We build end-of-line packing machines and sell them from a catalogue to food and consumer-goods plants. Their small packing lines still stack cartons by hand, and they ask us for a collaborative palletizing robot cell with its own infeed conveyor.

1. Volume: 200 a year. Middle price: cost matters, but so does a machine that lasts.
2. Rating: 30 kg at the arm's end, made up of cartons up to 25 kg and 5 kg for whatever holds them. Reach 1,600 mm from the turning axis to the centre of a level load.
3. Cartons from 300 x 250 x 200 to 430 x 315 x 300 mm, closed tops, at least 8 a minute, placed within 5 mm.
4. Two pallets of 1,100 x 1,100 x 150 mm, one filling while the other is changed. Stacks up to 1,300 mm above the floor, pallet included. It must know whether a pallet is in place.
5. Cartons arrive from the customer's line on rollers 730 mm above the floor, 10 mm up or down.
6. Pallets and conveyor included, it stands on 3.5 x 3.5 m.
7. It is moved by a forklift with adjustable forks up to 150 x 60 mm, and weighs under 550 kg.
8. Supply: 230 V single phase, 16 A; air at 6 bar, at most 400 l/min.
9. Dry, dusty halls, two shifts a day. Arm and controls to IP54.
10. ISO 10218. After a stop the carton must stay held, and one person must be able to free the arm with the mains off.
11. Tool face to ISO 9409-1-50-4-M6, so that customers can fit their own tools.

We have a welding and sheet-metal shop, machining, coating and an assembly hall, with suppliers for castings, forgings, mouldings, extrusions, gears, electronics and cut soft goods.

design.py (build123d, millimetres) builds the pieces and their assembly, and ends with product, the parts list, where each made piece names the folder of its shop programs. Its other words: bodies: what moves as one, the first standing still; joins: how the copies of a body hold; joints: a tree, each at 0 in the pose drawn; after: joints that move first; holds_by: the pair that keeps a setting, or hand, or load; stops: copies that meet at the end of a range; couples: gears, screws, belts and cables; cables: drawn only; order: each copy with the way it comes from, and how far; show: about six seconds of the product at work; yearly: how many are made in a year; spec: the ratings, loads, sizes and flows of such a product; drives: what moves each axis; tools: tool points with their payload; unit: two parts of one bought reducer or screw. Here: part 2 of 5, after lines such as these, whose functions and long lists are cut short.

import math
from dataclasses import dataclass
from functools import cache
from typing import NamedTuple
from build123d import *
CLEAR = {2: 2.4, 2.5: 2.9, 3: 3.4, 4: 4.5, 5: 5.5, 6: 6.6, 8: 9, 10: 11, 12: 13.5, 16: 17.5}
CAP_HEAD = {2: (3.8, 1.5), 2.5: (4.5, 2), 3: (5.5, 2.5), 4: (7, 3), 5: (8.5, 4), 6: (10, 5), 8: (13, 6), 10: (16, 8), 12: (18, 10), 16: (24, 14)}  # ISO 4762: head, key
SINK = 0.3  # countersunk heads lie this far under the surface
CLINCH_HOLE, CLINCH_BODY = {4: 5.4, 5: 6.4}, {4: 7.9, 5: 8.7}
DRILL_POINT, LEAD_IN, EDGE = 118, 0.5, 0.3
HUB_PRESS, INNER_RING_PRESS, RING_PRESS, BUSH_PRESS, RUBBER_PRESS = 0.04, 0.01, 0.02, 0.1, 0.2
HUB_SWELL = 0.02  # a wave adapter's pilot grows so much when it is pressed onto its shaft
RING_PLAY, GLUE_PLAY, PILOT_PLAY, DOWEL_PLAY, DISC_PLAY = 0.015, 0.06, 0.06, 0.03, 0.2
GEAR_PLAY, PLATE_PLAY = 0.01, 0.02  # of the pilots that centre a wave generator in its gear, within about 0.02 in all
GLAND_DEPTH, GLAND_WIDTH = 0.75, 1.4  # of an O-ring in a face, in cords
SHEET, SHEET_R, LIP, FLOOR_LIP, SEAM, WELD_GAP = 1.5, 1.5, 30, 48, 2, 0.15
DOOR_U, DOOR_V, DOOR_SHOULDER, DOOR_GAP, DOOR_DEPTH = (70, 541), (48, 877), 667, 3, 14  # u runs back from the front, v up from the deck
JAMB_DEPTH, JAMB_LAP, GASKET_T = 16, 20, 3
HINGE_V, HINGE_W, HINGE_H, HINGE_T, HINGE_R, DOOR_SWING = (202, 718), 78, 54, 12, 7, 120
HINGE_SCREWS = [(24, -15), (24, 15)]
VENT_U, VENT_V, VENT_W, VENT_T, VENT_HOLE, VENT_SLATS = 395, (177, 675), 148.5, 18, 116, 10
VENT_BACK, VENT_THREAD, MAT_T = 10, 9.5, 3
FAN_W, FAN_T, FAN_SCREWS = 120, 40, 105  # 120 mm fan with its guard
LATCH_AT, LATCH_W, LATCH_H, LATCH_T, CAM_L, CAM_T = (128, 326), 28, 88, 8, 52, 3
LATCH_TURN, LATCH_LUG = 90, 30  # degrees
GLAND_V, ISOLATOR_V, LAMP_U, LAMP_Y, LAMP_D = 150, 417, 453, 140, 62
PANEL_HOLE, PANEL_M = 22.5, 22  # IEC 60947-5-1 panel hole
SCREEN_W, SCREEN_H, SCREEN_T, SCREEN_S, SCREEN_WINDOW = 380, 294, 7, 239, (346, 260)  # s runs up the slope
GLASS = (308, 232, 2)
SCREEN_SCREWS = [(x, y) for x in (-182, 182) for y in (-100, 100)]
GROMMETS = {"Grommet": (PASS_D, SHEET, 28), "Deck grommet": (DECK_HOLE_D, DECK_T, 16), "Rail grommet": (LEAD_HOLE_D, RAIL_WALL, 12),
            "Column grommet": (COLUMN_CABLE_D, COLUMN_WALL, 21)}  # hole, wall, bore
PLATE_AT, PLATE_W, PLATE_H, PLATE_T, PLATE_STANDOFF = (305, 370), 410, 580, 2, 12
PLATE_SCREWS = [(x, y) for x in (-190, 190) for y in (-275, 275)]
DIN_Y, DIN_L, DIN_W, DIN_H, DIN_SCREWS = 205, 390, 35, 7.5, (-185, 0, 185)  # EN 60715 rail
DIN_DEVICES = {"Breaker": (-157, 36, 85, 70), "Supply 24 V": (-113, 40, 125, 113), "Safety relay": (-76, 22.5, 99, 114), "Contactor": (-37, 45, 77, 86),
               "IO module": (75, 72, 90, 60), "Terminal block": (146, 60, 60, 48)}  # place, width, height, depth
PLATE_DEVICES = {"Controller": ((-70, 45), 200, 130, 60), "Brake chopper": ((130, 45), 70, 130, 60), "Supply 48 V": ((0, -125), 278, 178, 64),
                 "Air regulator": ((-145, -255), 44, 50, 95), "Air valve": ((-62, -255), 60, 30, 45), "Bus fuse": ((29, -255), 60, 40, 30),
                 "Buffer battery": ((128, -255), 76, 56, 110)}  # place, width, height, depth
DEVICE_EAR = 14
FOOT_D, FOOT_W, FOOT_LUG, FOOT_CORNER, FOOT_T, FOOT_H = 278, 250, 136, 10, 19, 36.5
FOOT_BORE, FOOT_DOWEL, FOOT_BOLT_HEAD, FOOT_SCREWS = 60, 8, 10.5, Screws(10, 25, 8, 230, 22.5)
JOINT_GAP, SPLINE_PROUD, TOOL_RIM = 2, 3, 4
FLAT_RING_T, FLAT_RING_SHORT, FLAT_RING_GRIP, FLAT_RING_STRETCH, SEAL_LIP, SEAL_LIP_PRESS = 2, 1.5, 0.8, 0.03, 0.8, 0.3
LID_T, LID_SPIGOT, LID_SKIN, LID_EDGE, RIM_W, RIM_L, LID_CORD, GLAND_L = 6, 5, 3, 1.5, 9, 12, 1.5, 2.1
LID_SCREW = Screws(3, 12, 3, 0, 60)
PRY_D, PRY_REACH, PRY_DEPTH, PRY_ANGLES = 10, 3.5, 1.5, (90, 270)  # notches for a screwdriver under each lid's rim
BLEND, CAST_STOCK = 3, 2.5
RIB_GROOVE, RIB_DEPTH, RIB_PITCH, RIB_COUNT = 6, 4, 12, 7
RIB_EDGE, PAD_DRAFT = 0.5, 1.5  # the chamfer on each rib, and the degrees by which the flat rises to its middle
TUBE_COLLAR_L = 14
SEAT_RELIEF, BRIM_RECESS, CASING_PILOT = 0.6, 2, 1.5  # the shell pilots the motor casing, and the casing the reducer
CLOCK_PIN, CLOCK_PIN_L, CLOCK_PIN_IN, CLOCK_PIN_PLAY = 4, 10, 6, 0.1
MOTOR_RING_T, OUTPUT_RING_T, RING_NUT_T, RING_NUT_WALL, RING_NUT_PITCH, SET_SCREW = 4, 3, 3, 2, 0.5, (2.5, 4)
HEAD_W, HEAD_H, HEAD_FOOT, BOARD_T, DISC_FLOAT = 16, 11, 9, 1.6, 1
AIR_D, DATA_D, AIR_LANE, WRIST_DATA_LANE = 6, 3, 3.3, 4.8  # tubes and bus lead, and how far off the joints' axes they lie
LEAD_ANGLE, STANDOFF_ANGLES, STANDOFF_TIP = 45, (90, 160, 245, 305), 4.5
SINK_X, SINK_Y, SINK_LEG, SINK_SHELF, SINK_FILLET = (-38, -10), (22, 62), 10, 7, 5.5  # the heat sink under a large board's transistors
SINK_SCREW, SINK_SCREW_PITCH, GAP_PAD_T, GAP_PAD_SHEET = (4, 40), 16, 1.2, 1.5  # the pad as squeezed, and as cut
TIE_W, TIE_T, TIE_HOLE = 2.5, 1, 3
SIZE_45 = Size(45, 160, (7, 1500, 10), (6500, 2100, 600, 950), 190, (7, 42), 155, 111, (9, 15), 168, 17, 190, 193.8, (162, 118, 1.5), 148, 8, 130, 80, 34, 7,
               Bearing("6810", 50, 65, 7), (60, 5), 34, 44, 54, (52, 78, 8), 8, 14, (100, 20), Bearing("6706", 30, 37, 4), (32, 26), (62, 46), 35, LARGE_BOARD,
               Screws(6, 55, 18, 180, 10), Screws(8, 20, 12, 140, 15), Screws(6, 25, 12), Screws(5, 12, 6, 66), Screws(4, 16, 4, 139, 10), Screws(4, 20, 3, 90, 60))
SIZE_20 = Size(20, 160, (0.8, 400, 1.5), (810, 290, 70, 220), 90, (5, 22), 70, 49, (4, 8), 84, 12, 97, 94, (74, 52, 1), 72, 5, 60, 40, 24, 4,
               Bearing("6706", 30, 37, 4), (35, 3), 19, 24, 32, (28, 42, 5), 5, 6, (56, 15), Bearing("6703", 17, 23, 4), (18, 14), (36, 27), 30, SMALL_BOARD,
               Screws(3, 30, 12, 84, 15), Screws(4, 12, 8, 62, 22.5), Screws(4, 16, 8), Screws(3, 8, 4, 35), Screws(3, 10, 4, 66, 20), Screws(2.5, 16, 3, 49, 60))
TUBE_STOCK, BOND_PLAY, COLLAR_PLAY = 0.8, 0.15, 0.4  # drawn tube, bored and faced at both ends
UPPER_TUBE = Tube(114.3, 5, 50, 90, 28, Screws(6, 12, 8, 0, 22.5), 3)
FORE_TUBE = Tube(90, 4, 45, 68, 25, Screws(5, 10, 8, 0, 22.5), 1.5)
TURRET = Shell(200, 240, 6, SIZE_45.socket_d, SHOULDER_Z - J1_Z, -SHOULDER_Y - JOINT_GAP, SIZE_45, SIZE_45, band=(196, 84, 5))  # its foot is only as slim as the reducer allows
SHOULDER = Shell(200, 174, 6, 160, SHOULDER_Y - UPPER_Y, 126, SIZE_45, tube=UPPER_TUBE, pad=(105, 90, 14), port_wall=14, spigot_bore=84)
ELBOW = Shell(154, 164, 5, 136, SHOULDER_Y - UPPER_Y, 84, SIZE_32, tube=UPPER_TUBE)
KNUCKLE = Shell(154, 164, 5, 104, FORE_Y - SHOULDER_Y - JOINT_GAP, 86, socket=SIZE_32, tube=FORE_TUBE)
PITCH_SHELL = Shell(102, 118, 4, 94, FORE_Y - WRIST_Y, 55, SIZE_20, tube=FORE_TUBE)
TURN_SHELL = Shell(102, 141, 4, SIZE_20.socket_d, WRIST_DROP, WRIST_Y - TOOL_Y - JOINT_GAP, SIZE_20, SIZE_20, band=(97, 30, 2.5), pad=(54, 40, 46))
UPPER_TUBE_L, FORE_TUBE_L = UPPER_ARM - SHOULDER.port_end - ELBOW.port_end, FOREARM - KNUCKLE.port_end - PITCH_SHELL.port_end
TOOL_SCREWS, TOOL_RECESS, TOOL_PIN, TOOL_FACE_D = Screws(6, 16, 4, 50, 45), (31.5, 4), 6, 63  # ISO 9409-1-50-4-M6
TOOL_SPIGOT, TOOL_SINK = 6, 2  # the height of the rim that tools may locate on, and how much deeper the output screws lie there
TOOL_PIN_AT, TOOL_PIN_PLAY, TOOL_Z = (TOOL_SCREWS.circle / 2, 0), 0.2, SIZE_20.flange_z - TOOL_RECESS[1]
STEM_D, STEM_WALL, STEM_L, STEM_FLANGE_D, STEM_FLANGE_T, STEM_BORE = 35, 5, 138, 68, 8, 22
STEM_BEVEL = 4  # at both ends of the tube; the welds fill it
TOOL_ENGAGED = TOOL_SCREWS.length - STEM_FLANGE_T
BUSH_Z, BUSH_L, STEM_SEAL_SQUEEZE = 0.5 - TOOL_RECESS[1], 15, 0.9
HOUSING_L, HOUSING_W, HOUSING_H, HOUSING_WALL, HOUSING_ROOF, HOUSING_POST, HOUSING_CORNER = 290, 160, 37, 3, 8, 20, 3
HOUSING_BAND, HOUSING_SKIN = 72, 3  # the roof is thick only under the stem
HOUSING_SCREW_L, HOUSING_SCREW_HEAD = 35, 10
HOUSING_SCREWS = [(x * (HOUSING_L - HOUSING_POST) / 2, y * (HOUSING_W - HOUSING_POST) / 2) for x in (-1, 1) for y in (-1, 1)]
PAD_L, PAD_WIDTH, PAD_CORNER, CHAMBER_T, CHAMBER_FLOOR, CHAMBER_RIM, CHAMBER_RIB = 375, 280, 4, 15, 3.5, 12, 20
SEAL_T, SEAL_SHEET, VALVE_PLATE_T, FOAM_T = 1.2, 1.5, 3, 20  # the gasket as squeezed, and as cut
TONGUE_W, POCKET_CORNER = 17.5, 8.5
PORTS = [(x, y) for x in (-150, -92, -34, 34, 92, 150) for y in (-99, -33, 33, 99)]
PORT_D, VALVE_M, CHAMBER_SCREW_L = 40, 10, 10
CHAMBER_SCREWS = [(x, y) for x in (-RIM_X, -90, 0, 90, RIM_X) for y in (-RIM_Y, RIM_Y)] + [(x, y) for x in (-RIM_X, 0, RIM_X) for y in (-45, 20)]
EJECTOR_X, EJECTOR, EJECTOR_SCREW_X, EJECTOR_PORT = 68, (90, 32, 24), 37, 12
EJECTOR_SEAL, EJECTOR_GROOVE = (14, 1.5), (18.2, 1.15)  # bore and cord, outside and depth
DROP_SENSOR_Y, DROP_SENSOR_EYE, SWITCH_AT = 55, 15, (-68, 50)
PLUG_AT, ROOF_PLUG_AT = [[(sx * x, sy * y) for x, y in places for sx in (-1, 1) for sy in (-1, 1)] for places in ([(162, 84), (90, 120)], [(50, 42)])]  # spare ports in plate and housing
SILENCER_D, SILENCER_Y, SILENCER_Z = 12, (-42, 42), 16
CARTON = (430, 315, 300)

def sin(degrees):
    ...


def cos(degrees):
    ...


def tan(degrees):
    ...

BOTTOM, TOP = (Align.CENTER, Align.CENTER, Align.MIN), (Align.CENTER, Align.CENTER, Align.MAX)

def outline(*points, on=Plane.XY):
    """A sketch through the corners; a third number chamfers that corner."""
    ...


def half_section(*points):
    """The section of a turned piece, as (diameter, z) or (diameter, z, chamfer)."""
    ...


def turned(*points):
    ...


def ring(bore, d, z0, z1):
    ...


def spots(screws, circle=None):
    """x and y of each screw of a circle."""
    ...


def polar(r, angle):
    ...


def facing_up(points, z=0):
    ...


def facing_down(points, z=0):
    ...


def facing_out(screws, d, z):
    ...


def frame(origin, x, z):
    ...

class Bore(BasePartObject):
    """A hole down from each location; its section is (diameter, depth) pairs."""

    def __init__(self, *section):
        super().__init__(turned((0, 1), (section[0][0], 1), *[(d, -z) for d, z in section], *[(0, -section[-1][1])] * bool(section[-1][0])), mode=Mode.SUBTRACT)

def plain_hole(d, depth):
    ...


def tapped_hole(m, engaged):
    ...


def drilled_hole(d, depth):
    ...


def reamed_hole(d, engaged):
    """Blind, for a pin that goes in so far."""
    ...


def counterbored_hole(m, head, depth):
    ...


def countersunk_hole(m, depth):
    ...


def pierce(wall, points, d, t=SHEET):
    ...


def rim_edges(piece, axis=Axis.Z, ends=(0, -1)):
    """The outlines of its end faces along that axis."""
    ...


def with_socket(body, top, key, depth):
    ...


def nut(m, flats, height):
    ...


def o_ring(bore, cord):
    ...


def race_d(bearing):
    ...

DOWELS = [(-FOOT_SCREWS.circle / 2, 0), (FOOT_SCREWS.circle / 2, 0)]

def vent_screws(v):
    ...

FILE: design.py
# ---------------------------------------------------------------- bought fittings of the cabinet: the panel's face is z = 0
def hinge_leaf(side):
    """Door leaf (-1) or frame leaf (1) about the pin, which lies along y; their bevels meet at the door's full swing."""
    bevel = (HINGE_T - HINGE_R) / tan(90 - DOOR_SWING / 2)
    knuckle = HINGE_H / 3
    with BuildPart() as leaf:
        section = [(DOOR_GAP / 2, -HINGE_R), (HINGE_W / 2, -HINGE_R), (HINGE_W / 2, HINGE_T - HINGE_R, 1.5), (bevel, HINGE_T - HINGE_R), (0, 0)]
        extrude(outline(*[(side * p[0], *p[1:]) for p in section], on=Plane.XZ), HINGE_H / 2, both=True)
        Cylinder(HINGE_R + 0.2, HINGE_H, rotation=(90, 0, 0), mode=Mode.SUBTRACT)
        with Locations([(0, 0, 0)] if side < 0 else [(0, -knuckle, 0), (0, knuckle, 0)]):
            Cylinder(HINGE_R - 0.2, knuckle - 0.2, rotation=(90, 0, 0))
            with Locations((side * HINGE_R, 0, -2)):
                Box(6, knuckle - 0.2, 4)
        Cylinder(3 if side > 0 else 3.04, HINGE_H - 0.2, rotation=(90, 0, 0), mode=Mode.ADD if side > 0 else Mode.SUBTRACT)
        with Locations(facing_up([(side * u, v) for u, v in HINGE_SCREWS], HINGE_T - HINGE_R)):
            countersunk_hole(5, HINGE_T + 1)
    return leaf.part


@cache
def make_vent():
    pitch = (VENT_W - 14) / VENT_SLATS
    with BuildPart() as vent:
        Box(VENT_W, VENT_W, VENT_T, align=BOTTOM)
        chamfer(vent.edges().group_by(Axis.Z)[-1], 1.5)
        add(make_filter_mat(), mode=Mode.SUBTRACT)
        Cylinder(VENT_HOLE / 2, VENT_BACK + 1, align=BOTTOM, mode=Mode.SUBTRACT)
        for k in range(VENT_SLATS):
            y = (k - (VENT_SLATS - 1) / 2) * pitch + 3
            extrude(outline((y - 1, VENT_BACK + 1), (y + 4, VENT_BACK + 1), (y + 2, VENT_T + 1), (y - 4, VENT_T + 1), on=Plane.YZ), VENT_W / 2 - 5, both=True, mode=Mode.SUBTRACT)
        with Locations(facing_down([(x - VENT_U, y) for x, y in vent_screws(0)])):
            plain_hole(4, VENT_THREAD)
    return vent.part


@cache
def make_filter_mat():
    with BuildPart() as mat, Locations((0, 0, VENT_BACK)):
        Box(VENT_W - 10, VENT_W - 10, MAT_T, align=BOTTOM)
    return mat.part


def make_fan():
    with BuildPart() as fan:
        with BuildSketch():
            RectangleRounded(FAN_W, FAN_W, 6)
            Circle(VENT_HOLE / 2, mode=Mode.SUBTRACT)
            with GridLocations(FAN_SCREWS, FAN_SCREWS, 2, 2):
                Circle(CLEAR[4] / 2, mode=Mode.SUBTRACT)
        extrude(amount=FAN_T)
        Cylinder(22, FAN_T, align=BOTTOM)
        with PolarLocations(37, 7), Locations((0, 0, FAN_T / 2)):
            Box(36, 26, 1.5, rotation=(40, 0, 0))
        with BuildSketch():
            Rectangle(FAN_W, 3)
            Rectangle(3, FAN_W)
            for r in range(28, 57, 7):
                add(Face(Wire.make_circle(r + 1), [Wire.make_circle(r - 1)]))
        extrude(amount=2)
    return fan.part


def latch_stop(bore, top, start, arc):
    revolve(half_section((bore, -1 - JAMB_DEPTH), (21, -1 - JAMB_DEPTH), (21, top), (bore, top)).rotate(Axis.Z, start), Axis.Z, arc)


def make_latch_body():
    with BuildPart() as latch:
        with BuildSketch(), Locations((0, (LATCH_H - LATCH_W) / 2 - 6)):
            SlotOverall(LATCH_H, LATCH_W, rotation=90)
        extrude(amount=LATCH_T)
        chamfer(latch.edges().group_by(Axis.Z)[-1], 2)
        Cylinder(PANEL_M / 2, JAMB_DEPTH - 1, align=TOP)
        add(turned((0, -JAMB_DEPTH), (12.1, -JAMB_DEPTH), (12.1, 3), (16.1, 3), (16.1, LATCH_T), (0, LATCH_T)), mode=Mode.SUBTRACT)
        latch_stop(17, 1 - JAMB_DEPTH, 180 + LATCH_LUG / 2, 360 - LATCH_TURN - LATCH_LUG)
    return latch.part


def make_latch_spindle():
    depth = JAMB_DEPTH + SHEET
    with BuildPart() as spindle:
        revolve(half_section((0, -depth), (16, -depth), (16, 0.95 - JAMB_DEPTH), (12, 0.95 - JAMB_DEPTH), (12, 3), (16, 3), (16, LATCH_T, 0.5), (0, LATCH_T)), Axis.Z)
        latch_stop(15, 0.95 - JAMB_DEPTH, 180 - LATCH_LUG / 2, LATCH_LUG)
        with Locations((0, 0, -depth)):
            Box(8, 8, CAM_T - 0.3, align=TOP)
        with Locations((0, 0, LATCH_T)):
            Box(10, 2.5, 4, align=TOP, mode=Mode.SUBTRACT)
        with Locations(facing_down([(0, 0)], -depth - CAM_T)):
            plain_hole(5, 11)
    return spindle.part


def make_latch_cam():
    with BuildPart() as cam:
        with BuildSketch():
            with Locations((-CAM_L / 2 + 5, 0)):
                RectangleRounded(CAM_L + 10, 20, 6)
            Rectangle(8.1, 8.1, mode=Mode.SUBTRACT)
        extrude(amount=CAM_T)
        for side in (-1, 1):  # ramps that draw the door in
            extrude(outline((side * 4.5, CAM_T), (side * 10, CAM_T), (side * 10, CAM_T - 2), on=Plane.YZ.offset(-12)), CAM_L, dir=(-1, 0, 0), mode=Mode.SUBTRACT)
        extrude(outline((6 - CAM_L, CAM_T), (-CAM_L, CAM_T), (-CAM_L, CAM_T - 2), on=Plane.XZ), 10, both=True, mode=Mode.SUBTRACT)
    return cam.part


def make_screen():
    with BuildPart() as screen:
        with BuildSketch():
            RectangleRounded(SCREEN_W, SCREEN_H, 5)
        extrude(amount=SCREEN_T)
        chamfer(screen.edges().group_by(Axis.Z)[-1], 1.5)
        Box(SCREEN_WINDOW[0] - 2, SCREEN_WINDOW[1] - 2, 45, align=TOP)
        with Locations((0, 0, SCREEN_T)):
            Box(GLASS[0] + 2, GLASS[1] + 2, GLASS[2], align=TOP, mode=Mode.SUBTRACT)
        with Locations(facing_down(SCREEN_SCREWS)):
            plain_hole(4, 6)
    return screen.part


def make_screen_glass():
    with BuildPart() as glass, Locations((0, 0, SCREEN_T)):
        Box(*GLASS, align=TOP)
    return glass.part


def panel_part(*head, neck=32):
    return turned((0, -neck), (19, -neck), (19, -14), (PANEL_M, -14), (PANEL_M, 0), *head)


def make_stop_button():
    return panel_part((30, 0), (30, 8), (22, 8), (22, 16), (40, 16), (40, 22), (30, 28), (0, 29), neck=45)


def make_selector():
    with BuildPart() as selector:
        add(panel_part((30, 0), (30, 10, 1.5), (0, 10), neck=45))
        with Locations((0, 0, 10)):
            Box(8, 28, 12, align=BOTTOM)
    return selector.part


def make_push_button():
    return panel_part((28, 0), (28, 3, 1), (20, 3), (20, 5, 1), (0, 5))


@cache
def make_lamp():
    with BuildPart() as lamp:
        Sphere(LAMP_D / 2, arc_size1=0, align=BOTTOM)
        add(panel_part((LAMP_D, 0), (0, 1)))
    return lamp.part


def make_isolator_plate():
    with BuildPart() as plate:
        with BuildSketch():
            RectangleRounded(68, 68, 10)
        extrude(amount=22)
        chamfer(plate.edges().group_by(Axis.Z)[-1], 2)
        Cylinder(PANEL_M / 2, 12, align=TOP)
    return plate.part


def make_isolator_handle():
    with BuildPart() as handle, Locations((0, 0, 22)):
        Cylinder(26, 7, align=BOTTOM)
        Box(16, 56, 28, align=BOTTOM)
    return handle.part


def make_isolator_switch():
    with BuildPart() as switch:
        Box(52, 66, 62, align=TOP)
        plain_hole(PANEL_M, 13)
        with Locations((0, 0, -62)), GridLocations(16, 50, 3, 2):
            Cylinder(3, 5, align=BOTTOM, mode=Mode.SUBTRACT)
    return switch.part


@cache
def make_gland():
    with BuildPart() as gland:
        revolve(half_section((14, -10), (PANEL_M, -10), (PANEL_M, 0), (27, 0), (27, 20), (29, 20), (29, 28), (22, 35), (14, 35)), Axis.Z)
        add(nut(20, 30, 6))
        with Locations((0, 0, 10)):
            add(nut(20, 30, 14))
    return gland.part


@cache
def make_air_fitting():
    with BuildPart() as fitting:
        revolve(half_section((8, -22), (11, -22), (11, -12), (12, -12), (12, 0), (14, 0), (14, 12, 1), (8, 12)), Axis.Z)
        add(nut(10, 15, 5))
    return fitting.part


def make_grommet(name):
    hole, wall, bore = GROMMETS[name]
    return turned((bore, 2), (hole + 5, 2), (hole + 5, 0), (hole, 0), (hole, -wall), (hole + 1.6, -wall), (hole - 1, -wall - 2.5), (bore, -wall - 2.5))


# ---------------------------------------------------------------- switchboard
def device_screws(name):
    (x, y), w, h, _ = PLATE_DEVICES[name]
    return [(x + a * (w + DEVICE_EAR) / 2, y + b * (h / 2 - 15)) for a in (-1, 1) for b in ((-1, 1) if h > 100 else (0,))]


SWITCHBOARD_SCREWS = [p for name in PLATE_DEVICES for p in device_screws(name)]
RAIL_SCREWS = [(x, DIN_Y) for x in DIN_SCREWS]


def make_mounting_plate():
    with BuildPart() as plate:
        with BuildSketch():
            RectangleRounded(PLATE_W, PLATE_H, 5)
        extrude(amount=PLATE_T)
        pierce(Plane.XY, PLATE_SCREWS, 8, PLATE_T)
        pierce(Plane.XY, SWITCHBOARD_SCREWS + RAIL_SCREWS, CLINCH_HOLE[4], PLATE_T)
    return plate.part


def make_din_rail():
    side = [(13.5, 0), (13.5, DIN_H - 1), (DIN_W / 2, DIN_H - 1), (DIN_W / 2, DIN_H), (12.5, DIN_H), (12.5, 1)]
    with BuildPart() as rail:
        extrude(outline(*side, *[(-y, z) for y, z in reversed(side)], on=Plane.YZ), DIN_L / 2, both=True)
        pierce(Plane.XY, [(x, 0) for x in DIN_SCREWS], CLEAR[4], 1)
    return rail.part


@cache
def din_device(name):
    _, w, h, depth = DIN_DEVICES[name]
    side = [(DIN_W / 2, DIN_H), (DIN_W / 2, DIN_H - 1), (DIN_W / 2 - 0.6, DIN_H - 1), (DIN_W / 2, 3), (h / 2, 3), (h / 2, depth * 0.7), (h / 2 - 14, depth * 0.7), (h / 2 - 14, depth)]
    with BuildPart() as device:
        extrude(outline(*side, *[(-y, z) for y, z in reversed(side)], on=Plane.YZ), w / 2, both=True)
        with Locations((0, 0, depth * 0.7)), GridLocations(10, h - 14, int(w // 11), 2):
            Cylinder(2.5, 4, align=TOP, mode=Mode.SUBTRACT)
    return device.part


def plate_device(name):
    (x, y), w, h, depth = PLATE_DEVICES[name]
    with BuildPart() as device:
        Box(w, h, depth, align=BOTTOM)
        chamfer(device.edges().group_by(Axis.Z)[-1], 2)
        Box(w + 2 * DEVICE_EAR, h, 2, align=BOTTOM)
        if h > 100:
            with Locations((0, 0, depth)), GridLocations(12, 0, int(w // 12) - 1, 1):
                Box(6, h - 30, 6, align=TOP, mode=Mode.SUBTRACT)
        else:
            with Locations((0, 0, depth)):
                Cylinder(h / 3, 24, align=BOTTOM)
        pierce(Plane.XY, [(a - x, b - y) for a, b in device_screws(name)], CLEAR[4], 2)
    return device.part


# ================================================================ arm: shells, lids and tubes
def port_frame(s):
    """z runs out along the port from the barrel's axis, x along the barrel."""
    return frame((0, 0, s.port_z), (0, 0, 1), (1, 0, 0))


@cache
def shell_body(s):
    """The outside as cast, between its machined faces."""
    foot = [(s.band[0], 0), (s.band[0], s.band[1]), (s.d, s.band[1] + s.band[2])] if s.band else [(s.d, 0)]
    with BuildPart() as body:
        revolve(half_section((0, 0), *foot, (s.d, s.length), (0, s.length)), Axis.Z)
        with Locations(port_frame(s)):
            Cylinder(s.port_d / 2, s.port_end, align=BOTTOM)
        fillet(body.edges().filter_by(GeomType.BSPLINE), BLEND)
        if s.pad:
            add(shell_pad(s))
    return body.part


def shell_pad(s):
    """The flat opposite the port: a low ridge for draft, with flanks that run into the barrel."""
    far, width, start = s.pad
    flank = math.degrees(math.atan2(width / 2, far) + math.acos((s.d / 2 - 0.5) / math.hypot(width / 2, far)))
    root = (-(s.d / 2 - 0.5) * cos(flank), (s.d / 2 - 0.5) * sin(flank))
    with BuildPart() as pad:
        extrude(outline(root, (-far, width / 2), (-far - width / 2 * tan(PAD_DRAFT), 0), (-far, -width / 2), (root[0], -root[1]), on=Plane.XY.offset(start)), s.length - start)
        add(turned((0, start), (s.d - 2, start), (s.d + 58, start + 30), (s.d + 58, s.length), (0, s.length)), mode=Mode.INTERSECT)
    return pad.part


def cored(corners, *points, radius=BLEND):
    """A turned body; the corners named are rounded."""
    with BuildPart() as core:
        with BuildSketch() as section:
            add(outline(*[(p[0] / 2, *p[1:]) for p in points]))
            fillet([section.vertices().sort_by_distance((d / 2, z))[0] for d, z in corners], radius)
        revolve(Plane.XZ * section.sketch, Axis.Z)
    return core.part


@cache
def shell_room(s, prints=1):
    """The inside as cored, with stock on the bores; it runs so far past each opening."""
    seat, rim, wide = s.seat_d - 2 * CAST_STOCK, s.rim_d - 2 * CAST_STOCK, s.d - 2 * s.wall
    low = s.band[0] - 2 * s.wall if s.band and s.band[1] > s.neck_end + 10 else wide
    flare = [(low, s.neck_end + (low - s.neck_d) / 4)] + ([(low, s.band[1] + 2), (wide, s.band[1] + 2 + (wide - low) / 2)] if low < wide else [])
    rim_z = s.length - RIM_L
    floor = s.port_end - (0 if s.tube else s.socket.socket_depth)
    port_wide = s.port_d - 2 * s.wall - 2
    port_corner, seat_corner, rim_corner = (port_wide, floor - s.port_wall - (port_wide - s.port_bore) / 4), (seat, s.seat_z - CAST_STOCK - 1), (wide, rim_z - (wide - rim) / 4)
    throat = [(s.port_bore, s.port_end + s.tube.spigot_l + prints)] if s.tube else [
        (s.port_bore, floor + CAST_STOCK), (s.socket.flange_d - 2 * CAST_STOCK, floor + CAST_STOCK + 1), (s.socket.flange_d - 2 * CAST_STOCK, s.port_end + prints)]
    with BuildPart() as side:
        with Locations(port_frame(s)):
            add(cored([port_corner], (0, 0), (port_wide, 0), port_corner, (s.port_bore, floor - s.port_wall), *throat, (0, throat[-1][1])))
        keep = s.d + 1
        add(turned((0, 0), (keep, 0), (keep, s.neck_end - 1), (0, s.neck_end + 2)), mode=Mode.SUBTRACT)
        add(turned((0, s.length), (keep, s.length), (keep, rim_z + 1), (0, rim_z - 2)), mode=Mode.SUBTRACT)
    with BuildPart() as room:
        add(cored([seat_corner, flare[0], rim_corner], (0, -prints), (seat, -prints), seat_corner, (s.neck_d, s.seat_z - CAST_STOCK), (s.neck_d, s.neck_end), *flare,
                  rim_corner, (rim, rim_z), (rim, s.length + prints), (0, s.length + prints)))
        add(side.part)
    return room.part


def lid_screws(s):
    return LID_SCREW._replace(circle=s.d - RIM_W)


def lid_engaged():
    return LID_SCREW.length + SINK - LID_T


def ring_engaged(z):
    return z.ring_screws.length - z.seat_z + z.ring[0]


def socket_screws(z, depth=0):
    """Radial screws of a socket whose mouth is z = 0, looking up."""
    return facing_out(z.radial_screws, z.socket_d - 2 * depth, -z.socket_depth / 2)


def clock_pin_at(z):
    return polar(z.flange_d / 2 - CLOCK_PIN, 90 / z.radial_screws.count)


def clock_hole(z, mouth):
    """Place, diameter and depth of the hole in a socket's floor that takes the output flange's pin."""
    return [mouth * Pos(*clock_pin_at(z), -z.socket_depth)], CLOCK_PIN + CLOCK_PIN_PLAY, CLOCK_PIN_L - CLOCK_PIN_IN + 0.5


def socket(z, mouth):
    """The seat of an output flange, with its radial screw holes and its pin hole."""
    places, *size = clock_hole(z, mouth)
    with Locations(places):
        drilled_hole(*size)
    with Locations(mouth):
        Bore((z.flange_d + 2 * LEAD_IN, 0), (z.flange_d, LEAD_IN), (z.flange_d, z.socket_depth))
    with Locations([mouth * at for at in socket_screws(z)]):
        countersunk_hole(z.radial_screws.m, (z.socket_d - z.flange_d) / 2 + 1)


def shell(s):
    with BuildPart() as piece:
        add(shell_body(s))
        if s.tube:
            root, end, foot = (s.tube.spigot_d, s.port_end), s.port_end + s.tube.spigot_l, s.tube.spigot_d + 2 * s.tube.root + 1
            with Locations(port_frame(s)):
                add(cored([root], (0, s.port_end - 1), (foot, s.port_end - 1), (foot, s.port_end), root, (root[0], end, LEAD_IN), (0, end), radius=s.tube.root))
        add(shell_room(s), mode=Mode.SUBTRACT)
        with Locations((0, 0, s.length)):
            Bore((s.rim_d + 1.6 * LID_CORD, GLAND_L), (s.rim_d, GLAND_L), (s.rim_d, RIM_L + 2))
        with Locations(facing_up(spots(lid_screws(s)), s.length)):
            tapped_hole(LID_SCREW.m, lid_engaged())
        if s.drive:
            with Locations(Rot(180, 0, 0)):
                wide, pilot = s.seat_d + SEAT_RELIEF, s.drive.ring[1] + 1
                Bore((wide + 2 * LEAD_IN, 0), (wide, LEAD_IN), (wide, pilot), (s.seat_d, pilot), (s.seat_d, s.seat_z))
            with Locations(facing_down(spots(s.drive.ring_screws), s.seat_z)):
                tapped_hole(s.drive.ring_screws.m, ring_engaged(s.drive))
        else:
            socket(s.socket, Rot(180, 0, 0))
        if s.tube:
            with Locations([port_frame(s) * at for at in facing_out(s.tube.screws, s.tube.spigot_d, s.port_end + s.tube.screw_at)]):
                plain_hole(s.tube.screws.m, (s.tube.spigot_d - s.port_bore) / 2 + 1)
        else:
            socket(s.socket, port_frame(s) * Pos(0, 0, s.port_end))
    return piece.part


def make_turret_shell():
    return shell(TURRET)


def rib_vees():
    """x and y of the point of the 90 degree vee that chamfers both edges of each groove."""
    far, width, _ = SHOULDER.pad
    ys = [(k - (RIB_COUNT - 1) / 2) * RIB_PITCH for k in range(RIB_COUNT)]
    return [(RIB_GROOVE / 2 + RIB_EDGE - far - (width / 2 - abs(y)) * tan(PAD_DRAFT), y) for y in ys]


def make_shoulder_shell():
    with BuildPart() as piece:
        add(shell(SHOULDER))
        with Locations((RIB_DEPTH - SHOULDER.pad[0], 0, 0)), GridLocations(0, RIB_PITCH, 1, RIB_COUNT):  # cooling ribs
            Box(20, RIB_GROOVE, SHOULDER.length, align=(Align.MAX, Align.CENTER, Align.MIN), mode=Mode.SUBTRACT)
        for x, y in rib_vees():
            extrude(outline((x, y), *[(x - RIB_PITCH / 2, y + side * RIB_PITCH / 2) for side in (-1, 1)]), SHOULDER.length, mode=Mode.SUBTRACT)
    return piece.part


def make_elbow_shell():
    return shell(ELBOW)


def make_elbow_knuckle():
    return shell(KNUCKLE)


def make_pitch_shell():
    return shell(PITCH_SHELL)


def make_turn_shell():
    return shell(TURN_SHELL)


def pry_notches(s):
    return [polar((s.d + PRY_D) / 2 - PRY_REACH, a) for a in PRY_ANGLES]


def make_lid(s):
    spigot, recess = s.rim_d - 0.1, s.rim_d - 6
    with BuildPart() as lid:
        revolve(half_section((0, LID_T - LID_SKIN), (recess, LID_T - LID_SKIN, 1), (recess, -LID_SPIGOT), (spigot, -LID_SPIGOT, LEAD_IN), (spigot, 0), (s.d, 0),
                             (s.d, LID_T, LID_EDGE if s.d > 110 else 0.5), (0, LID_T)), Axis.Z)
        with Locations(facing_up(spots(lid_screws(s)), LID_T)):
            countersunk_hole(LID_SCREW.m, LID_T + 0.01)
        with Locations(facing_down(pry_notches(s))):
            plain_hole(PRY_D, PRY_DEPTH)
    return lid.part


def tube_screws(t, length, depth=0):
    return [at for z in (t.screw_at, length - t.screw_at) for at in facing_out(t.screws, t.d - 2 * depth, z)]


def bored_tube(t, length):
    deep, bore = t.spigot_l + 2, t.d - 2 * t.wall
    end = [(t.d, 0), (t.seat_d, 0, t.root), (t.seat_d, deep), (bore, deep + 1)]
    return turned(*end, *[(p[0], length - p[1], *p[2:]) for p in reversed(end)])


def link_tube(t, length):
    with BuildPart() as tube:
        add(bored_tube(t, length))
        with Locations(tube_screws(t, length)):
            countersunk_hole(t.screws.m, t.wall + 1)
    return tube.part


def make_upper_tube():
    return link_tube(UPPER_TUBE, UPPER_TUBE_L)


def make_forearm_tube():
    return link_tube(FORE_TUBE, FORE_TUBE_L)


def make_tube_collar():
    bore = UPPER_TUBE.d + COLLAR_PLAY
    with BuildPart() as collar:
        revolve(half_section((bore, 0), (ELBOW.port_d, 0), (ELBOW.port_d, 5), (bore + 5, TUBE_COLLAR_L), (bore, TUBE_COLLAR_L, LEAD_IN)), Axis.Z)
    return collar.part


FOOT_SOCKET = Pos(0, 0, FOOT_H) * Rot(0, 0, SIZE_45.output_screws.start)


def foot_lugs():
    with BuildSketch() as lugs:
        Rectangle(FOOT_W, FOOT_LUG)
        Rectangle(FOOT_LUG, FOOT_W)
        fillet(lugs.vertices(), FOOT_CORNER)
    return lugs.sketch


def turned_foot():
    z = SIZE_45
    with BuildPart() as foot:
        revolve(half_section((FOOT_BORE, 0, 1), (FOOT_D, 0), (FOOT_D, FOOT_T), (z.socket_d, FOOT_T, 1), (z.socket_d, FOOT_H), (FOOT_BORE, FOOT_H)), Axis.Z)
        socket(z, FOOT_SOCKET)
    return foot.part


def make_arm_foot():
    with BuildPart() as foot:
        add(turned_foot())
        extrude(foot_lugs(), FOOT_H, mode=Mode.INTERSECT)
        with Locations(facing_up(spots(FOOT_SCREWS), FOOT_T)):
            counterbored_hole(FOOT_SCREWS.m, FOOT_BOLT_HEAD, FOOT_T + 1)
        pierce(Plane.XY, DOWELS, FOOT_DOWEL + DOWEL_PLAY, FOOT_T)
    return foot.part


# ================================================================ joint drives
def make_motor_casing(z):
    b, front = z.bearing, z.ring[1]
    step, pilot = z.stator_d - 5, z.spline_d - GEAR_PLAY
    with BuildPart() as casing:
        revolve(half_section((z.seal[0], front - CASING_PILOT, LEAD_IN), (pilot, front - CASING_PILOT, EDGE), (pilot, front),
                             (z.reducer_d - PILOT_PLAY, front), (z.reducer_d - PILOT_PLAY, z.seat_z, LEAD_IN), (z.casing_d, z.seat_z),
                             (z.casing_d, z.casing_end, LEAD_IN), (z.stator_d, z.casing_end, LEAD_IN), (z.stator_d, z.stack_z), (step, z.stack_z), (step, z.bulkhead),
                             (b.d - RING_PRESS / 2, z.bulkhead, 0.3), (b.d - RING_PRESS / 2, z.bulkhead - b.width), (z.seal[0], z.bulkhead - b.width)), Axis.Z)
        with Locations(facing_down(spots(z.ring_screws), front)):
            plain_hole(CLEAR[z.ring_screws.m], z.casing_t + 0.01)
        with Locations(facing_up(spots(z.plate_screws), z.casing_end)):
            tapped_hole(z.plate_screws.m, z.plate_screws.length - z.plate_t)
    return casing.part


def make_motor_shaft(z):
    nose, seat, tube = z.nose_d + HUB_PRESS, z.bearing.bore + INNER_RING_PRESS, z.tube_bearing
    floor = z.shaft_end - tube.width - 0.5  # the wire tube alone places this bearing
    with BuildPart() as shaft:
        revolve(half_section((z.shaft_bore, z.web[0]), (nose, z.web[0], LEAD_IN), (nose, z.ring[1] - 3), (seat, z.ring[1] - 3, LEAD_IN), (seat, z.bulkhead),
                             (z.rotor_seat, z.bulkhead), (z.rotor_seat, z.bulkhead + 2), (z.rotor_seat + 3, z.bulkhead + 2), (z.rotor_seat + 3, z.stack_z), (z.rotor_seat, z.stack_z),
                             (z.rotor_seat, z.plate_z, 0.3), (seat, z.plate_z), (seat, z.plate_end, EDGE), (z.tail_d, z.plate_end), (z.tail_d, z.shaft_end, LEAD_IN),
                             (tube.d - RING_PRESS / 2, z.shaft_end, 0.3), (tube.d - RING_PRESS / 2, floor), (z.shaft_bore, floor)), Axis.Z)
        with Locations((z.flat_at, 0, z.plate_end + 1)):  # drives the brake disc and the encoder ring
            Box(5, z.tail_d, z.shaft_end, align=(Align.MIN, Align.CENTER, Align.MIN), mode=Mode.SUBTRACT)
    return shaft.part


def make_wave_adapter(z):
    pilot, d, t = z.adapter
    ground = pilot - GEAR_PLAY - HUB_SWELL
    with BuildPart() as adapter:
        revolve(half_section((z.nose_d, z.web[0]), (ground, z.web[0], LEAD_IN), (ground, z.web[1]), (d, z.web[1]), (d, z.web[1] + t, LEAD_IN),
                             (pilot, z.web[1] + t), (pilot, z.ring[1] - 3), (z.nose_d, z.ring[1] - 3, LEAD_IN)), Axis.Z)
        with Locations(facing_down(spots(z.wave_screws), z.web[1])):
            plain_hole(z.wave_screws.m, t + 0.01)
    return adapter.part


def standoffs(b):
    return [polar(b.circle / 2, a) for a in STANDOFF_ANGLES]


SINK_H = SIZE_45.standoff - GAP_PAD_T
SINK_SCREWS = [(sum(SINK_X) / 2 + side * SINK_SCREW_PITCH / 2, SINK_Y[1] - SINK_LEG / 2) for side in (-1, 1)]


def plate_threads(z):
    """Places and thread of the brake plate's tapped holes."""
    return {"brake screws": (spots(z.brake_screws), z.brake_screws.m), "standoffs": (standoffs(z.board), 3), **({"heat sink screws": (SINK_SCREWS, SINK_SCREW[0])} if z is SIZE_45 else {})}


def turned_plate(z):
    b, seat, spigot = z.bearing, z.bearing.d + RING_PLAY, z.stator_d - PLATE_PLAY
    return turned((seat, z.plate_z, 0.3), (spigot, z.plate_z, LEAD_IN), (spigot, z.casing_end), (z.casing_d, z.casing_end), (z.casing_d, z.plate_end, LEAD_IN),
                  (z.seal[0], z.plate_end), (z.seal[0], z.plate_z + b.width + 1), (seat, z.plate_z + b.width + 1))


def make_brake_plate(z):
    with BuildPart() as plate:
        add(turned_plate(z))
        for points, d in ((spots(z.plate_screws), CLEAR[z.plate_screws.m]), *plate_threads(z).values()):
            with Locations(facing_up(points, z.plate_end)):
                plain_hole(d, z.plate_t + 3)
        with BuildSketch(Plane.XY.offset(z.plate_z)):  # the motor's leads leave by this notch, in a glass sleeve, within the casing's outline
            SlotCenterPoint(polar(z.casing_d / 2, LEAD_ANGLE), polar(z.lead_at, LEAD_ANGLE), z.notch)
        extrude(amount=z.plate_end - z.plate_z, mode=Mode.SUBTRACT)
    return plate.part


def sink_section():
    (inner, outer), under = SINK_Y, SINK_H - SINK_SHELF
    with BuildSketch(Plane.YZ.offset(SINK_X[0])) as section:
        add(outline((outer - SINK_LEG, 0), (outer, 0), (outer, SINK_H), (inner, SINK_H), (inner, under), (outer - SINK_LEG, under)))
        fillet(section.vertices().sort_by_distance((outer - SINK_LEG, under))[0], SINK_FILLET)
    return section.sketch


def make_heat_sink():
    """Takes the bridge's 13 W round the brake, to the brake plate and so to the shell."""
    with BuildPart() as sink:
        extrude(sink_section(), SINK_X[1] - SINK_X[0])
        with Locations(facing_up(SINK_SCREWS, SINK_H)):
            countersunk_hole(SINK_SCREW[0], SINK_H + 1)
    return sink.part


def make_thermal_pad():
    with BuildPart() as pad, Locations((sum(SINK_X) / 2, sum(SINK_Y) / 2)):
        Box(SINK_X[1] - SINK_X[0], SINK_Y[1] - SINK_Y[0], GAP_PAD_SHEET)
    return pad.part


def make_wire_tube(z):
    """Its far end is threaded for the ring nut; with that off, it draws out of its bearing together with the output flange."""
    (d, bore), seat = z.tube, z.shaft_end - z.tube_bearing.width
    bonded, land = z.tube_bearing.bore - GLUE_PLAY, z.tube_bearing.bore - RING_PLAY
    with BuildPart() as tube:
        revolve(half_section((bore, z.flange_z, LEAD_IN), (bonded, z.flange_z, 0.3), (bonded, -SPLINE_PROUD), (d, -SPLINE_PROUD), (d, seat), (land, seat),
                             (land, z.tube_end, 0.3), (bore, z.tube_end, LEAD_IN)), Axis.Z)
    return tube.part


def output_head(z):
    return z.output_screws.m + 0.5


def radial_engaged(z):
    return z.radial_screws.length + SINK - (z.socket_d - z.flange_d) / 2


def flange_inside(z):
    """Pilot on the circular spline, and the seat of the wire tube."""
    return [(z.spline_d + PILOT_PLAY, 1 - JOINT_GAP, 0.3), (z.spline_d + PILOT_PLAY, -SPLINE_PROUD), (z.tube_bearing.bore, -SPLINE_PROUD, 0.3)]


def make_output_flange(z):
    d = z.flange_d - PILOT_PLAY
    with BuildPart() as piece:
        revolve(half_section((z.tube_bearing.bore, z.flange_z), (d, z.flange_z, 1), (d, 1 - JOINT_GAP), *flange_inside(z)), Axis.Z)
        with Locations(facing_down(spots(z.output_screws), z.flange_z)):
            counterbored_hole(z.output_screws.m, output_head(z), z.flange_t + 1)
        with Locations(facing_out(z.radial_screws, d, -JOINT_GAP - z.socket_depth / 2)):
            tapped_hole(z.radial_screws.m, radial_engaged(z))
        with Locations(facing_down([clock_pin_at(z)], z.flange_z)):  # the joint's zero is set from this pin on the bench
            reamed_hole(CLOCK_PIN, CLOCK_PIN_IN)
    return piece.part

def make_tool_flange():
    z, (recess, deep) = SIZE_20, TOOL_RECESS
    with BuildPart() as piece:
        revolve(half_section((z.tube_bearing.bore, z.flange_z), (recess, z.flange_z), (recess, TOOL_Z, LEAD_IN), (TOOL_FACE_D, TOOL_Z, LEAD_IN), (TOOL_FACE_D, TOOL_Z + TOOL_SPIGOT), (z.socket_d, -JOINT_GAP - TOOL_RIM),
                             (z.socket_d, -JOINT_GAP), (z.flange_d - PILOT_PLAY, -JOINT_GAP), (z.flange_d - PILOT_PLAY, 1 - JOINT_GAP), *flange_inside(z)), Axis.Z)
        with Locations(facing_down(spots(z.output_screws), TOOL_Z)):
            counterbored_hole(z.output_screws.m, output_head(z) + deep + TOOL_SINK, z.flange_t + deep + 1)
        with Locations(facing_down(spots(TOOL_SCREWS), TOOL_Z)):  # blind: the reducer's grease lies behind
            tapped_hole(TOOL_SCREWS.m, TOOL_ENGAGED)
        with Locations(facing_down([TOOL_PIN_AT], TOOL_Z)):
            reamed_hole(TOOL_PIN, TOOL_ENGAGED)
    return piece.part


def tie_span(plug):
    return plug.pitch + plug.lead + TIE_T


def tie_holes(b):
    return [(s.tie[0], s.tie[1] + side * tie_span(s.plug) / 2) for s in (b.tube, b.port) for side in (-1, 1)]


def make_drive_board(b):
    with BuildPart() as board:
        with BuildSketch():
            Circle(b.d / 2)
            Circle(b.bore / 2, mode=Mode.SUBTRACT)
            with Locations(standoffs(b)):
                Circle(1.6, mode=Mode.SUBTRACT)
            with Locations(tie_holes(b)):
                Circle(TIE_HOLE / 2, mode=Mode.SUBTRACT)
            with Locations((b.flat, 0)):
                Rectangle(b.d, b.d, align=(Align.MIN, Align.CENTER), mode=Mode.SUBTRACT)
        extrude(amount=BOARD_T)
    return board.part


# ---------------------------------------------------------------- bought parts of the drives
def roller_race(z, d):
    """The V of the crossed roller bearing, at that diameter."""
    middle = (z.ring[0] + z.ring[1] - 3) / 2
    return [(d, middle - 3), (d + 5, middle), (d, middle + 3)]


def face_gland(bore, cord, face, way):
    """The corners of an O-ring's groove, from its inside outward."""
    inner, outer, floor = bore + cord * (1 - GLAND_WIDTH), bore + cord * (1 + GLAND_WIDTH), face + way * cord * GLAND_DEPTH
    return [(inner, face), (inner, floor), (outer, floor), (outer, face)]


def make_flexspline(z):
    """Silk-hat flexspline with the output bearing's outer ring."""
    (z0, z1), bore, cup = z.ring, z.spline_d + 0.2, z.cup_d
    brim = z1 - BRIM_RECESS
    with BuildPart() as piece:
        revolve(half_section((bore, z0), (z.reducer_d - PILOT_PLAY, z0), (z.reducer_d - PILOT_PLAY, z1, LEAD_IN), *face_gland(z.face_seals[0], z.face_seals[2], z1, -1)[::-1],
                             (z.spline_d, z1), (z.spline_d, brim), (cup - 1.6, brim), (cup - 1.6, -1), (cup, -1), (cup, brim - 1.5), (bore, brim - 1.5), *roller_race(z, bore)[::-1]), Axis.Z)
        with Locations(facing_down(spots(z.ring_screws), z0)):
            plain_hole(CLEAR[z.ring_screws.m], z1)
    return piece.part


def output_engaged(z):
    return z.output_screws.length - z.flange_t + output_head(z)


def make_circular_spline(z):
    """Circular spline with the output bearing's inner ring."""
    back = z.ring[1] - BRIM_RECESS - 2.5
    with BuildPart() as piece:
        revolve(half_section((z.cup_d + 0.2, -SPLINE_PROUD), *face_gland(*z.face_seals[1:], -SPLINE_PROUD, 1), (z.spline_d, -SPLINE_PROUD, LEAD_IN), *roller_race(z, z.spline_d),
                             (z.spline_d, back), (z.cup_d + 0.2, back)), Axis.Z)
        with Locations(facing_down(spots(z.output_screws), -SPLINE_PROUD)):
            plain_hole(z.output_screws.m, output_engaged(z) + 3)
    return piece.part


def make_wave_generator(z):
    d, recess = z.cup_d - 1.8, z.wave_screws.circle + CAP_HEAD[z.wave_screws.m][0] + 1.5
    with BuildPart() as piece:
        revolve(half_section((z.adapter[0], z.web[0]), (recess, z.web[0]), (recess, 0), (d, 0), (d, z.web[1]), (z.adapter[0], z.web[1], LEAD_IN)), Axis.Z)
        with Locations(facing_down(spots(z.wave_screws), z.web[0])):
            plain_hole(CLEAR[z.wave_screws.m], z.web[1])
    return piece.part


def make_stator(z):
    with BuildPart() as stator:
        with BuildSketch(Plane.XY.offset(z.stack_z)):
            Circle((z.stator_d - GLUE_PLAY) / 2)
            Circle(z.gap_d / 2, mode=Mode.SUBTRACT)
            with PolarLocations(z.gap_d / 2, 18):
                Rectangle(3, 1.5, mode=Mode.SUBTRACT)
        extrude(amount=z.stack)
        chamfer(stator.edges().filter_by(GeomType.CIRCLE).group_by(SortBy.RADIUS)[-1], LEAD_IN)
    return stator.part


def make_winding(z):
    """The potted end turns at one end of the stack."""
    return turned((z.gap_d + 3, 0, 1), (z.stator_d - 6, 0, 1), (z.stator_d - 6, z.end_turn, 1), (z.gap_d + 3, z.end_turn, 1))


def make_rotor(z):
    with BuildPart() as rotor:
        with BuildSketch(Plane.XY.offset(z.stack_z)):
            Circle(z.gap_d / 2 - 0.5)
            Circle((z.rotor_seat + GLUE_PLAY) / 2, mode=Mode.SUBTRACT)
            with PolarLocations(z.gap_d / 2 - 0.5, 16):
                Rectangle(3, 1, mode=Mode.SUBTRACT)
        extrude(amount=z.stack)
        chamfer(rotor.edges().filter_by(GeomType.CIRCLE).group_by(SortBy.RADIUS)[0], LEAD_IN)
    return rotor.part


def brake_grip(z):
    return z.brake_screws.length - z.plate_t + (1 if z.brake_screws.m > 3 else 0)


def brake_disc_d(z):
    return z.brake_screws.circle - CLEAR[z.brake_screws.m] - 4


def head_screws(z):
    return [(z.head_at, y) for y in (-5, 5)]


def make_brake(z):
    bore, low = z.tail_d + 7, z.plate_end
    with BuildPart() as brake:
        revolve(half_section((bore, low), (z.brake[0], low), (z.brake[0], z.brake_end, LEAD_IN), (bore, z.brake_end), (bore, low + 6.1), (brake_disc_d(z) + 1, low + 6.1),
                             (brake_disc_d(z) + 1, low + 2.9), (bore, low + 2.9)), Axis.Z)
        with Locations(facing_up(spots(z.brake_screws), z.brake_end)):
            counterbored_hole(z.brake_screws.m, z.brake[1] - brake_grip(z), z.brake[1] + 1)
        with Locations(facing_up(head_screws(z), z.brake_end)):
            plain_hole(2, 5)
    return brake.part


def make_brake_disc(z):
    """Its hub floats on the shaft's flat, so that the springs press both faces of the lining."""
    bore, hub, low = z.tail_d + DISC_PLAY, z.tail_d + 6, z.plate_end
    start, end = low + 1 + DISC_FLOAT, z.brake_end + 1 - DISC_FLOAT
    with BuildPart() as disc:
        revolve(half_section((0, start), (hub, start), (hub, low + 3), (brake_disc_d(z), low + 3), (brake_disc_d(z), low + 6), (hub, low + 6), (hub, end), (0, end)), Axis.Z)
        with BuildSketch(Plane.XY.offset(low)):
            Circle(bore / 2)
            with Locations((z.flat_at + DISC_PLAY / 2, 0)):
                Rectangle(5, bore, align=(Align.MIN, Align.CENTER), mode=Mode.SUBTRACT)
        extrude(amount=z.brake[1] + 2, mode=Mode.SUBTRACT)
    return disc.part


def set_screw_at(z, r):
    return Pos(r, 0, z.shaft_end - MOTOR_RING_T / 2) * Rot(0, 90, 0)


def make_motor_encoder(z):
    with BuildPart() as piece:
        add(ring(z.tail_d + DOWEL_PLAY, z.encoder_d[0], z.shaft_end - MOTOR_RING_T, z.shaft_end))
        with Locations(set_screw_at(z, z.encoder_d[0] / 2)):
            plain_hole(SET_SCREW[0], z.encoder_d[0] / 2 - z.flat_at)
    return piece.part


def make_output_encoder(z):
    land, hub = z.tube_bearing.bore + RING_PLAY, race_d(z.tube_bearing) - 0.2
    return turned((land, z.shaft_end), (hub, z.shaft_end), (hub, z.shaft_end + 1), (z.encoder_d[1], z.shaft_end + 1), (z.encoder_d[1], z.nut_z), (land, z.nut_z))


def make_ring_nut(z):
    bore = z.tube_bearing.bore
    with BuildPart() as piece:
        add(ring(bore, bore + 2 * RING_NUT_WALL, z.nut_z, z.tube_end))
        with Locations((0, 0, z.tube_end)), PolarLocations(bore / 2 + RING_NUT_WALL, 4, 45):
            Box(RING_NUT_WALL, 3, RING_NUT_T / 2, align=TOP, mode=Mode.SUBTRACT)
    return piece.part


def make_encoder_head(z):
    foot, inner, tip, low = z.head_at - HEAD_FOOT / 2, z.encoder_d[1] / 2 + 0.5, z.tube_bearing.bore / 2 + RING_NUT_WALL + 0.5, z.brake_end
    section = [(foot + HEAD_FOOT, low), (foot, low), (foot, z.shaft_end + 0.6), (inner, z.shaft_end + 0.6), (inner, z.nut_z + 0.6), (tip, z.nut_z + 0.6), (tip, low + HEAD_H), (foot + HEAD_FOOT, low + HEAD_H)]
    with BuildPart() as head:
        extrude(outline(*section, on=Plane.XZ), HEAD_W / 2, both=True)
        with Locations(facing_up(head_screws(z), low + HEAD_H)):
            counterbored_hole(2, HEAD_H - 5, HEAD_H + 1)
    return head.part


@cache
def make_standoff(length):
    with BuildPart() as standoff:
        add(nut(3, 5, length))
        add(turned((0, -STANDOFF_TIP), (3, -STANDOFF_TIP), (3, length - 8), (0, length - 8)))
    return standoff.part


def bus_height(plug):
    """The bus lead lies on top of the two 48 V cores."""
    return plug.height + DATA_D


@cache
def make_cable_tie(plug):
    span, top = tie_span(plug), BOARD_T + bus_height(plug) + DATA_D / 2
    with BuildPart() as tie:
        with BuildSketch(Plane.YZ), Locations((0, top / 2)):
            RectangleRounded(span + TIE_T, top + 2 * TIE_T, 1.2 * TIE_T)
            Rectangle(span - TIE_T, top, mode=Mode.SUBTRACT)
        extrude(amount=TIE_W / 2, both=True)
    return tie.part


def make_lip_seal(z):
    (d, w), shaft, low = z.seal, z.bearing.bore, z.ring[1]
    return turned((shaft, low), (shaft + 1.5, low), (shaft + 2, low + w - 1), (d - 1.6, low + w - 1), (d - 1.6, low), (d + RUBBER_PRESS, low), (d + RUBBER_PRESS, low + w), (shaft + 1, low + w), (shaft, low + 1))


def make_shim_ring(z):
    """Picked to take up the shaft's end play: the wave generator thrusts both ways."""
    return ring(z.bearing.d - 4 if z.bearing.d > 40 else z.bearing.d - 3, z.bearing.d - 0.2, z.plate_z + z.bearing.width, z.plate_z + z.bearing.width + 1)


def make_flat_ring(z, start):
    """It is stretched onto the socket, and its greased lip bears on the shell's face; grip and lip are drawn as overlaps"""
    bore = z.socket_d - 2 * FLAT_RING_GRIP
    outside = bore + 2 * FLAT_RING_T
    return turned((bore, start), (outside, start), (outside, -JOINT_GAP / 2), (z.lip_d + SEAL_LIP, SEAL_LIP_PRESS), (z.lip_d - SEAL_LIP, SEAL_LIP_PRESS), (bore, -JOINT_GAP))


def face_seal(z, k):
    """The O-ring toward the motor casing (0) or the output flange (1), and its place."""
    cord = z.face_seals[2]
    return o_ring(z.face_seals[k], cord), [Pos(0, 0, (z.ring[1] - cord * GLAND_DEPTH / 2, cord * GLAND_DEPTH / 2 - SPLINE_PROUD)[k])]


# ================================================================ gripper
STEM_TUBE_L = STEM_L - 2 * STEM_FLANGE_T
SILENCERS = [Pos(HOUSING_L / 2, y, SILENCER_Z) * Rot(0, 90, 0) for y in SILENCER_Y]
CHAMBER_ENGAGED = CHAMBER_SCREW_L + SINK - VALVE_PLATE_T - SEAL_T
EJECTOR_SCREWS = [(side * EJECTOR_X + a * EJECTOR_SCREW_X, 0) for side in (-1, 1) for a in (-1, 1)]
EJECTOR_PORTS = [(-EJECTOR_X, 0), (EJECTOR_X, 0)]
CHAMBER_BLIND_HOLES = [(HOUSING_SCREWS, 6, HOUSING_SCREW_L + HOUSING_SCREW_HEAD - HOUSING_H), (EJECTOR_SCREWS, 4, 6)]  # places, thread, and how far the screws go in


def make_stem_tube():
    bore = STEM_D - 2 * STEM_WALL
    return turned((bore, 0), (STEM_D, 0, STEM_BEVEL), (STEM_D, STEM_TUBE_L, STEM_BEVEL), (bore, STEM_TUBE_L))


def make_stem_flange():
    pilot, deep = TOOL_RECESS[0] - PILOT_PLAY, TOOL_RECESS[1] - 0.5
    with BuildPart() as piece:
        revolve(half_section((STEM_BORE, -deep, LEAD_IN), (pilot, -deep, LEAD_IN), (pilot, 0), (STEM_FLANGE_D, 0), (STEM_FLANGE_D, STEM_FLANGE_T, 1), (STEM_D - 2 * STEM_WALL - 0.4, STEM_FLANGE_T),
                             (STEM_D - 2 * STEM_WALL - 0.4, STEM_FLANGE_T + 3, LEAD_IN), (STEM_BORE, STEM_FLANGE_T + 3, EDGE)), Axis.Z)
        pierce(Plane.XY, spots(TOOL_SCREWS), CLEAR[TOOL_SCREWS.m], STEM_FLANGE_T)
        pierce(Plane.XY, [TOOL_PIN_AT], TOOL_PIN + TOOL_PIN_PLAY, STEM_FLANGE_T)
    return piece.part


def make_stem_bush():
    return ring(STEM_BORE - 3, STEM_BORE + BUSH_PRESS, BUSH_Z, BUSH_Z + BUSH_L)


def make_stem_seal():
    """Keeps the ejectors' dusty exhaust out of the arm, and grips the tubes and the lead"""
    with BuildPart() as seal:
        with BuildSketch(Plane.XY.offset(BUSH_Z)):
            Circle(STEM_BORE / 2 + STEM_SEAL_SQUEEZE)
            with GridLocations(2 * AIR_LANE, 0, 2, 1):
                Circle(AIR_D / 2, mode=Mode.SUBTRACT)
            with Locations((0, WRIST_DATA_LANE)):
                Circle(DATA_D / 2, mode=Mode.SUBTRACT)
        extrude(amount=BUSH_L)
    return seal.part


def housing_pocket(band=0):
    with BuildSketch() as pocket:
        Rectangle(HOUSING_L - 2 * HOUSING_WALL, HOUSING_W - 2 * HOUSING_WALL)
        with GridLocations(HOUSING_L, HOUSING_W, 2, 2):
            Rectangle(2 * HOUSING_POST, 2 * HOUSING_POST, mode=Mode.SUBTRACT)
        if band:
            Rectangle(band, HOUSING_W, mode=Mode.SUBTRACT)
        fillet(pocket.vertices(), POCKET_CORNER - 0.25)
    return pocket.sketch


def make_gripper_housing():
    with BuildPart() as housing:
        with BuildSketch():
            RectangleRounded(HOUSING_L, HOUSING_W, HOUSING_CORNER)
        extrude(amount=HOUSING_H)
        chamfer(rim_edges(housing, ends=[-1]), EDGE)
        extrude(housing_pocket(), HOUSING_H - HOUSING_ROOF, mode=Mode.SUBTRACT)
        extrude(housing_pocket(HOUSING_BAND), HOUSING_H - HOUSING_SKIN, mode=Mode.SUBTRACT)
        with Locations((0, 0, HOUSING_H)):
            Bore((TOOL_RECESS[0] + 2 * LEAD_IN, 0), (TOOL_RECESS[0], LEAD_IN), (TOOL_RECESS[0], HOUSING_ROOF + 1))
        pierce(Plane.XY, spots(TOOL_SCREWS), TOOL_SCREWS.m, HOUSING_H)
        pierce(Plane.XY, ROOF_PLUG_AT, 10, HOUSING_H)  # M10 x 1
        with Locations(facing_up(HOUSING_SCREWS, HOUSING_H)):
            counterbored_hole(6, HOUSING_SCREW_HEAD, HOUSING_H + 1)
        with Locations(SILENCERS):
            plain_hole(SILENCER_D, HOUSING_WALL + 1)
    return housing.part


def chambers():
    """Two vacuum zones, with a rib between them; tongues from rim and rib hold the blind holes for housing and ejectors."""
    w = PAD_L / 2 - CHAMBER_RIM - CHAMBER_RIB / 2
    with BuildSketch() as zones:
        with GridLocations(w + CHAMBER_RIB, 0, 2, 1):
            Rectangle(w, PAD_WIDTH - 2 * CHAMBER_RIM)
        for x, y in HOUSING_SCREWS + EJECTOR_SCREWS:
            root = math.copysign(PAD_L / 2, x) if abs(x) > EJECTOR_X else 0
            with Locations(((x + root) / 2, y)):
                Rectangle(abs(x - root) + TONGUE_W, TONGUE_W, mode=Mode.SUBTRACT)
        fillet(zones.vertices(), POCKET_CORNER)
    return zones.sketch


def make_chamber_plate():
    with BuildPart() as plate:
        with BuildSketch():
            RectangleRounded(PAD_L, PAD_WIDTH, PAD_CORNER)
        extrude(amount=CHAMBER_T)
        chamfer(rim_edges(plate), EDGE)
        extrude(chambers(), CHAMBER_T - CHAMBER_FLOOR, mode=Mode.SUBTRACT)
        for points, d in ((EJECTOR_PORTS, EJECTOR_PORT), ([*PLUG_AT, SWITCH_AT], 10), ([(0, DROP_SENSOR_Y)], 12)):
            pierce(Plane.XY, points, d, CHAMBER_T)
        for points, m, engaged in CHAMBER_BLIND_HOLES:
            with Locations(facing_up(points, CHAMBER_T)):
                tapped_hole(m, engaged)
        with Locations(facing_down(CHAMBER_SCREWS)):
            tapped_hole(4, CHAMBER_ENGAGED)
    return plate.part


def pad_sheet(t):
    with BuildPart() as sheet:
        with BuildSketch():
            RectangleRounded(PAD_L, PAD_WIDTH, PAD_CORNER)
            with Locations((0, DROP_SENSOR_Y)):
                Circle(DROP_SENSOR_EYE / 2, mode=Mode.SUBTRACT)
        extrude(amount=t)
    return sheet.part


def make_chamber_gasket():
    with BuildPart() as gasket:
        add(pad_sheet(SEAL_SHEET))
        extrude(chambers(), SEAL_SHEET, mode=Mode.SUBTRACT)
        pierce(Plane.XY, CHAMBER_SCREWS, CLEAR[4], SEAL_SHEET)
    return gasket.part


def make_valve_plate():
    with BuildPart() as plate:
        add(pad_sheet(VALVE_PLATE_T))
        pierce(Plane.XY, PORTS, VALVE_M, VALVE_PLATE_T)
        with Locations(facing_down(CHAMBER_SCREWS)):
            countersunk_hole(4, VALVE_PLATE_T + 1)
    return plate.part


def make_foam_pad():
    with BuildPart() as pad:
        add(pad_sheet(FOAM_T))
        pierce(Plane.XY, PORTS, PORT_D, FOAM_T)
    return pad.part


@cache
def make_check_valve():
    """It is screwed in from below, through its port in the foam, and comes out the same way."""
    with BuildPart() as valve:
        add(nut(3, 13, 7))
        add(ring(3, VALVE_M, -VALVE_PLATE_T, 0))
    return valve.part


@cache
def make_ejector():
    length, w, h = EJECTOR
    with BuildPart() as ejector:
        Box(length - 30, w, h, align=BOTTOM)
        Box(length, w, 4, align=BOTTOM)
        with Locations(Rot(180, 0, 0)):
            plain_hole(EJECTOR_PORT, h / 2 + 4)
        add(ring(EJECTOR_SEAL[0], EJECTOR_GROOVE[0], 0, EJECTOR_GROOVE[1]), mode=Mode.SUBTRACT)
        with Locations((0, 0, h / 2)):
            Cylinder(4, length, rotation=(0, 90, 0), mode=Mode.SUBTRACT)
        pierce(Plane.XY, [(-EJECTOR_SCREW_X, 0), (EJECTOR_SCREW_X, 0)], CLEAR[4], 4)
    return ejector.part


def make_vacuum_switch():
    return turned((0, -6), (10, -6), (10, 0), (20, 0), (20, 22, 2), (0, 22))


def make_drop_sensor():
    return turned((0, -CHAMBER_T), (12, -CHAMBER_T), (12, 0), (17, 0), (17, 4), (11, 4), (11, 14), (0, 14))


@cache
def make_port_plug():
    return with_socket(turned((0, -6), (10, -6), (10, 0), (18, 0), (18, 9, 1.5), (0, 9)), 9, 6, 5)


@cache
def make_silencer():
    return turned((8, -HOUSING_WALL), (SILENCER_D, -HOUSING_WALL), (SILENCER_D, 0), (26, 0), (26, 14, 2), (8, 14))


def make_carton():
    with BuildPart() as carton:
        Box(*CARTON, align=TOP)
        with Locations((0, 0, -4)):
            Box(*[v - 8 for v in CARTON], align=TOP, mode=Mode.SUBTRACT)
    return carton.part
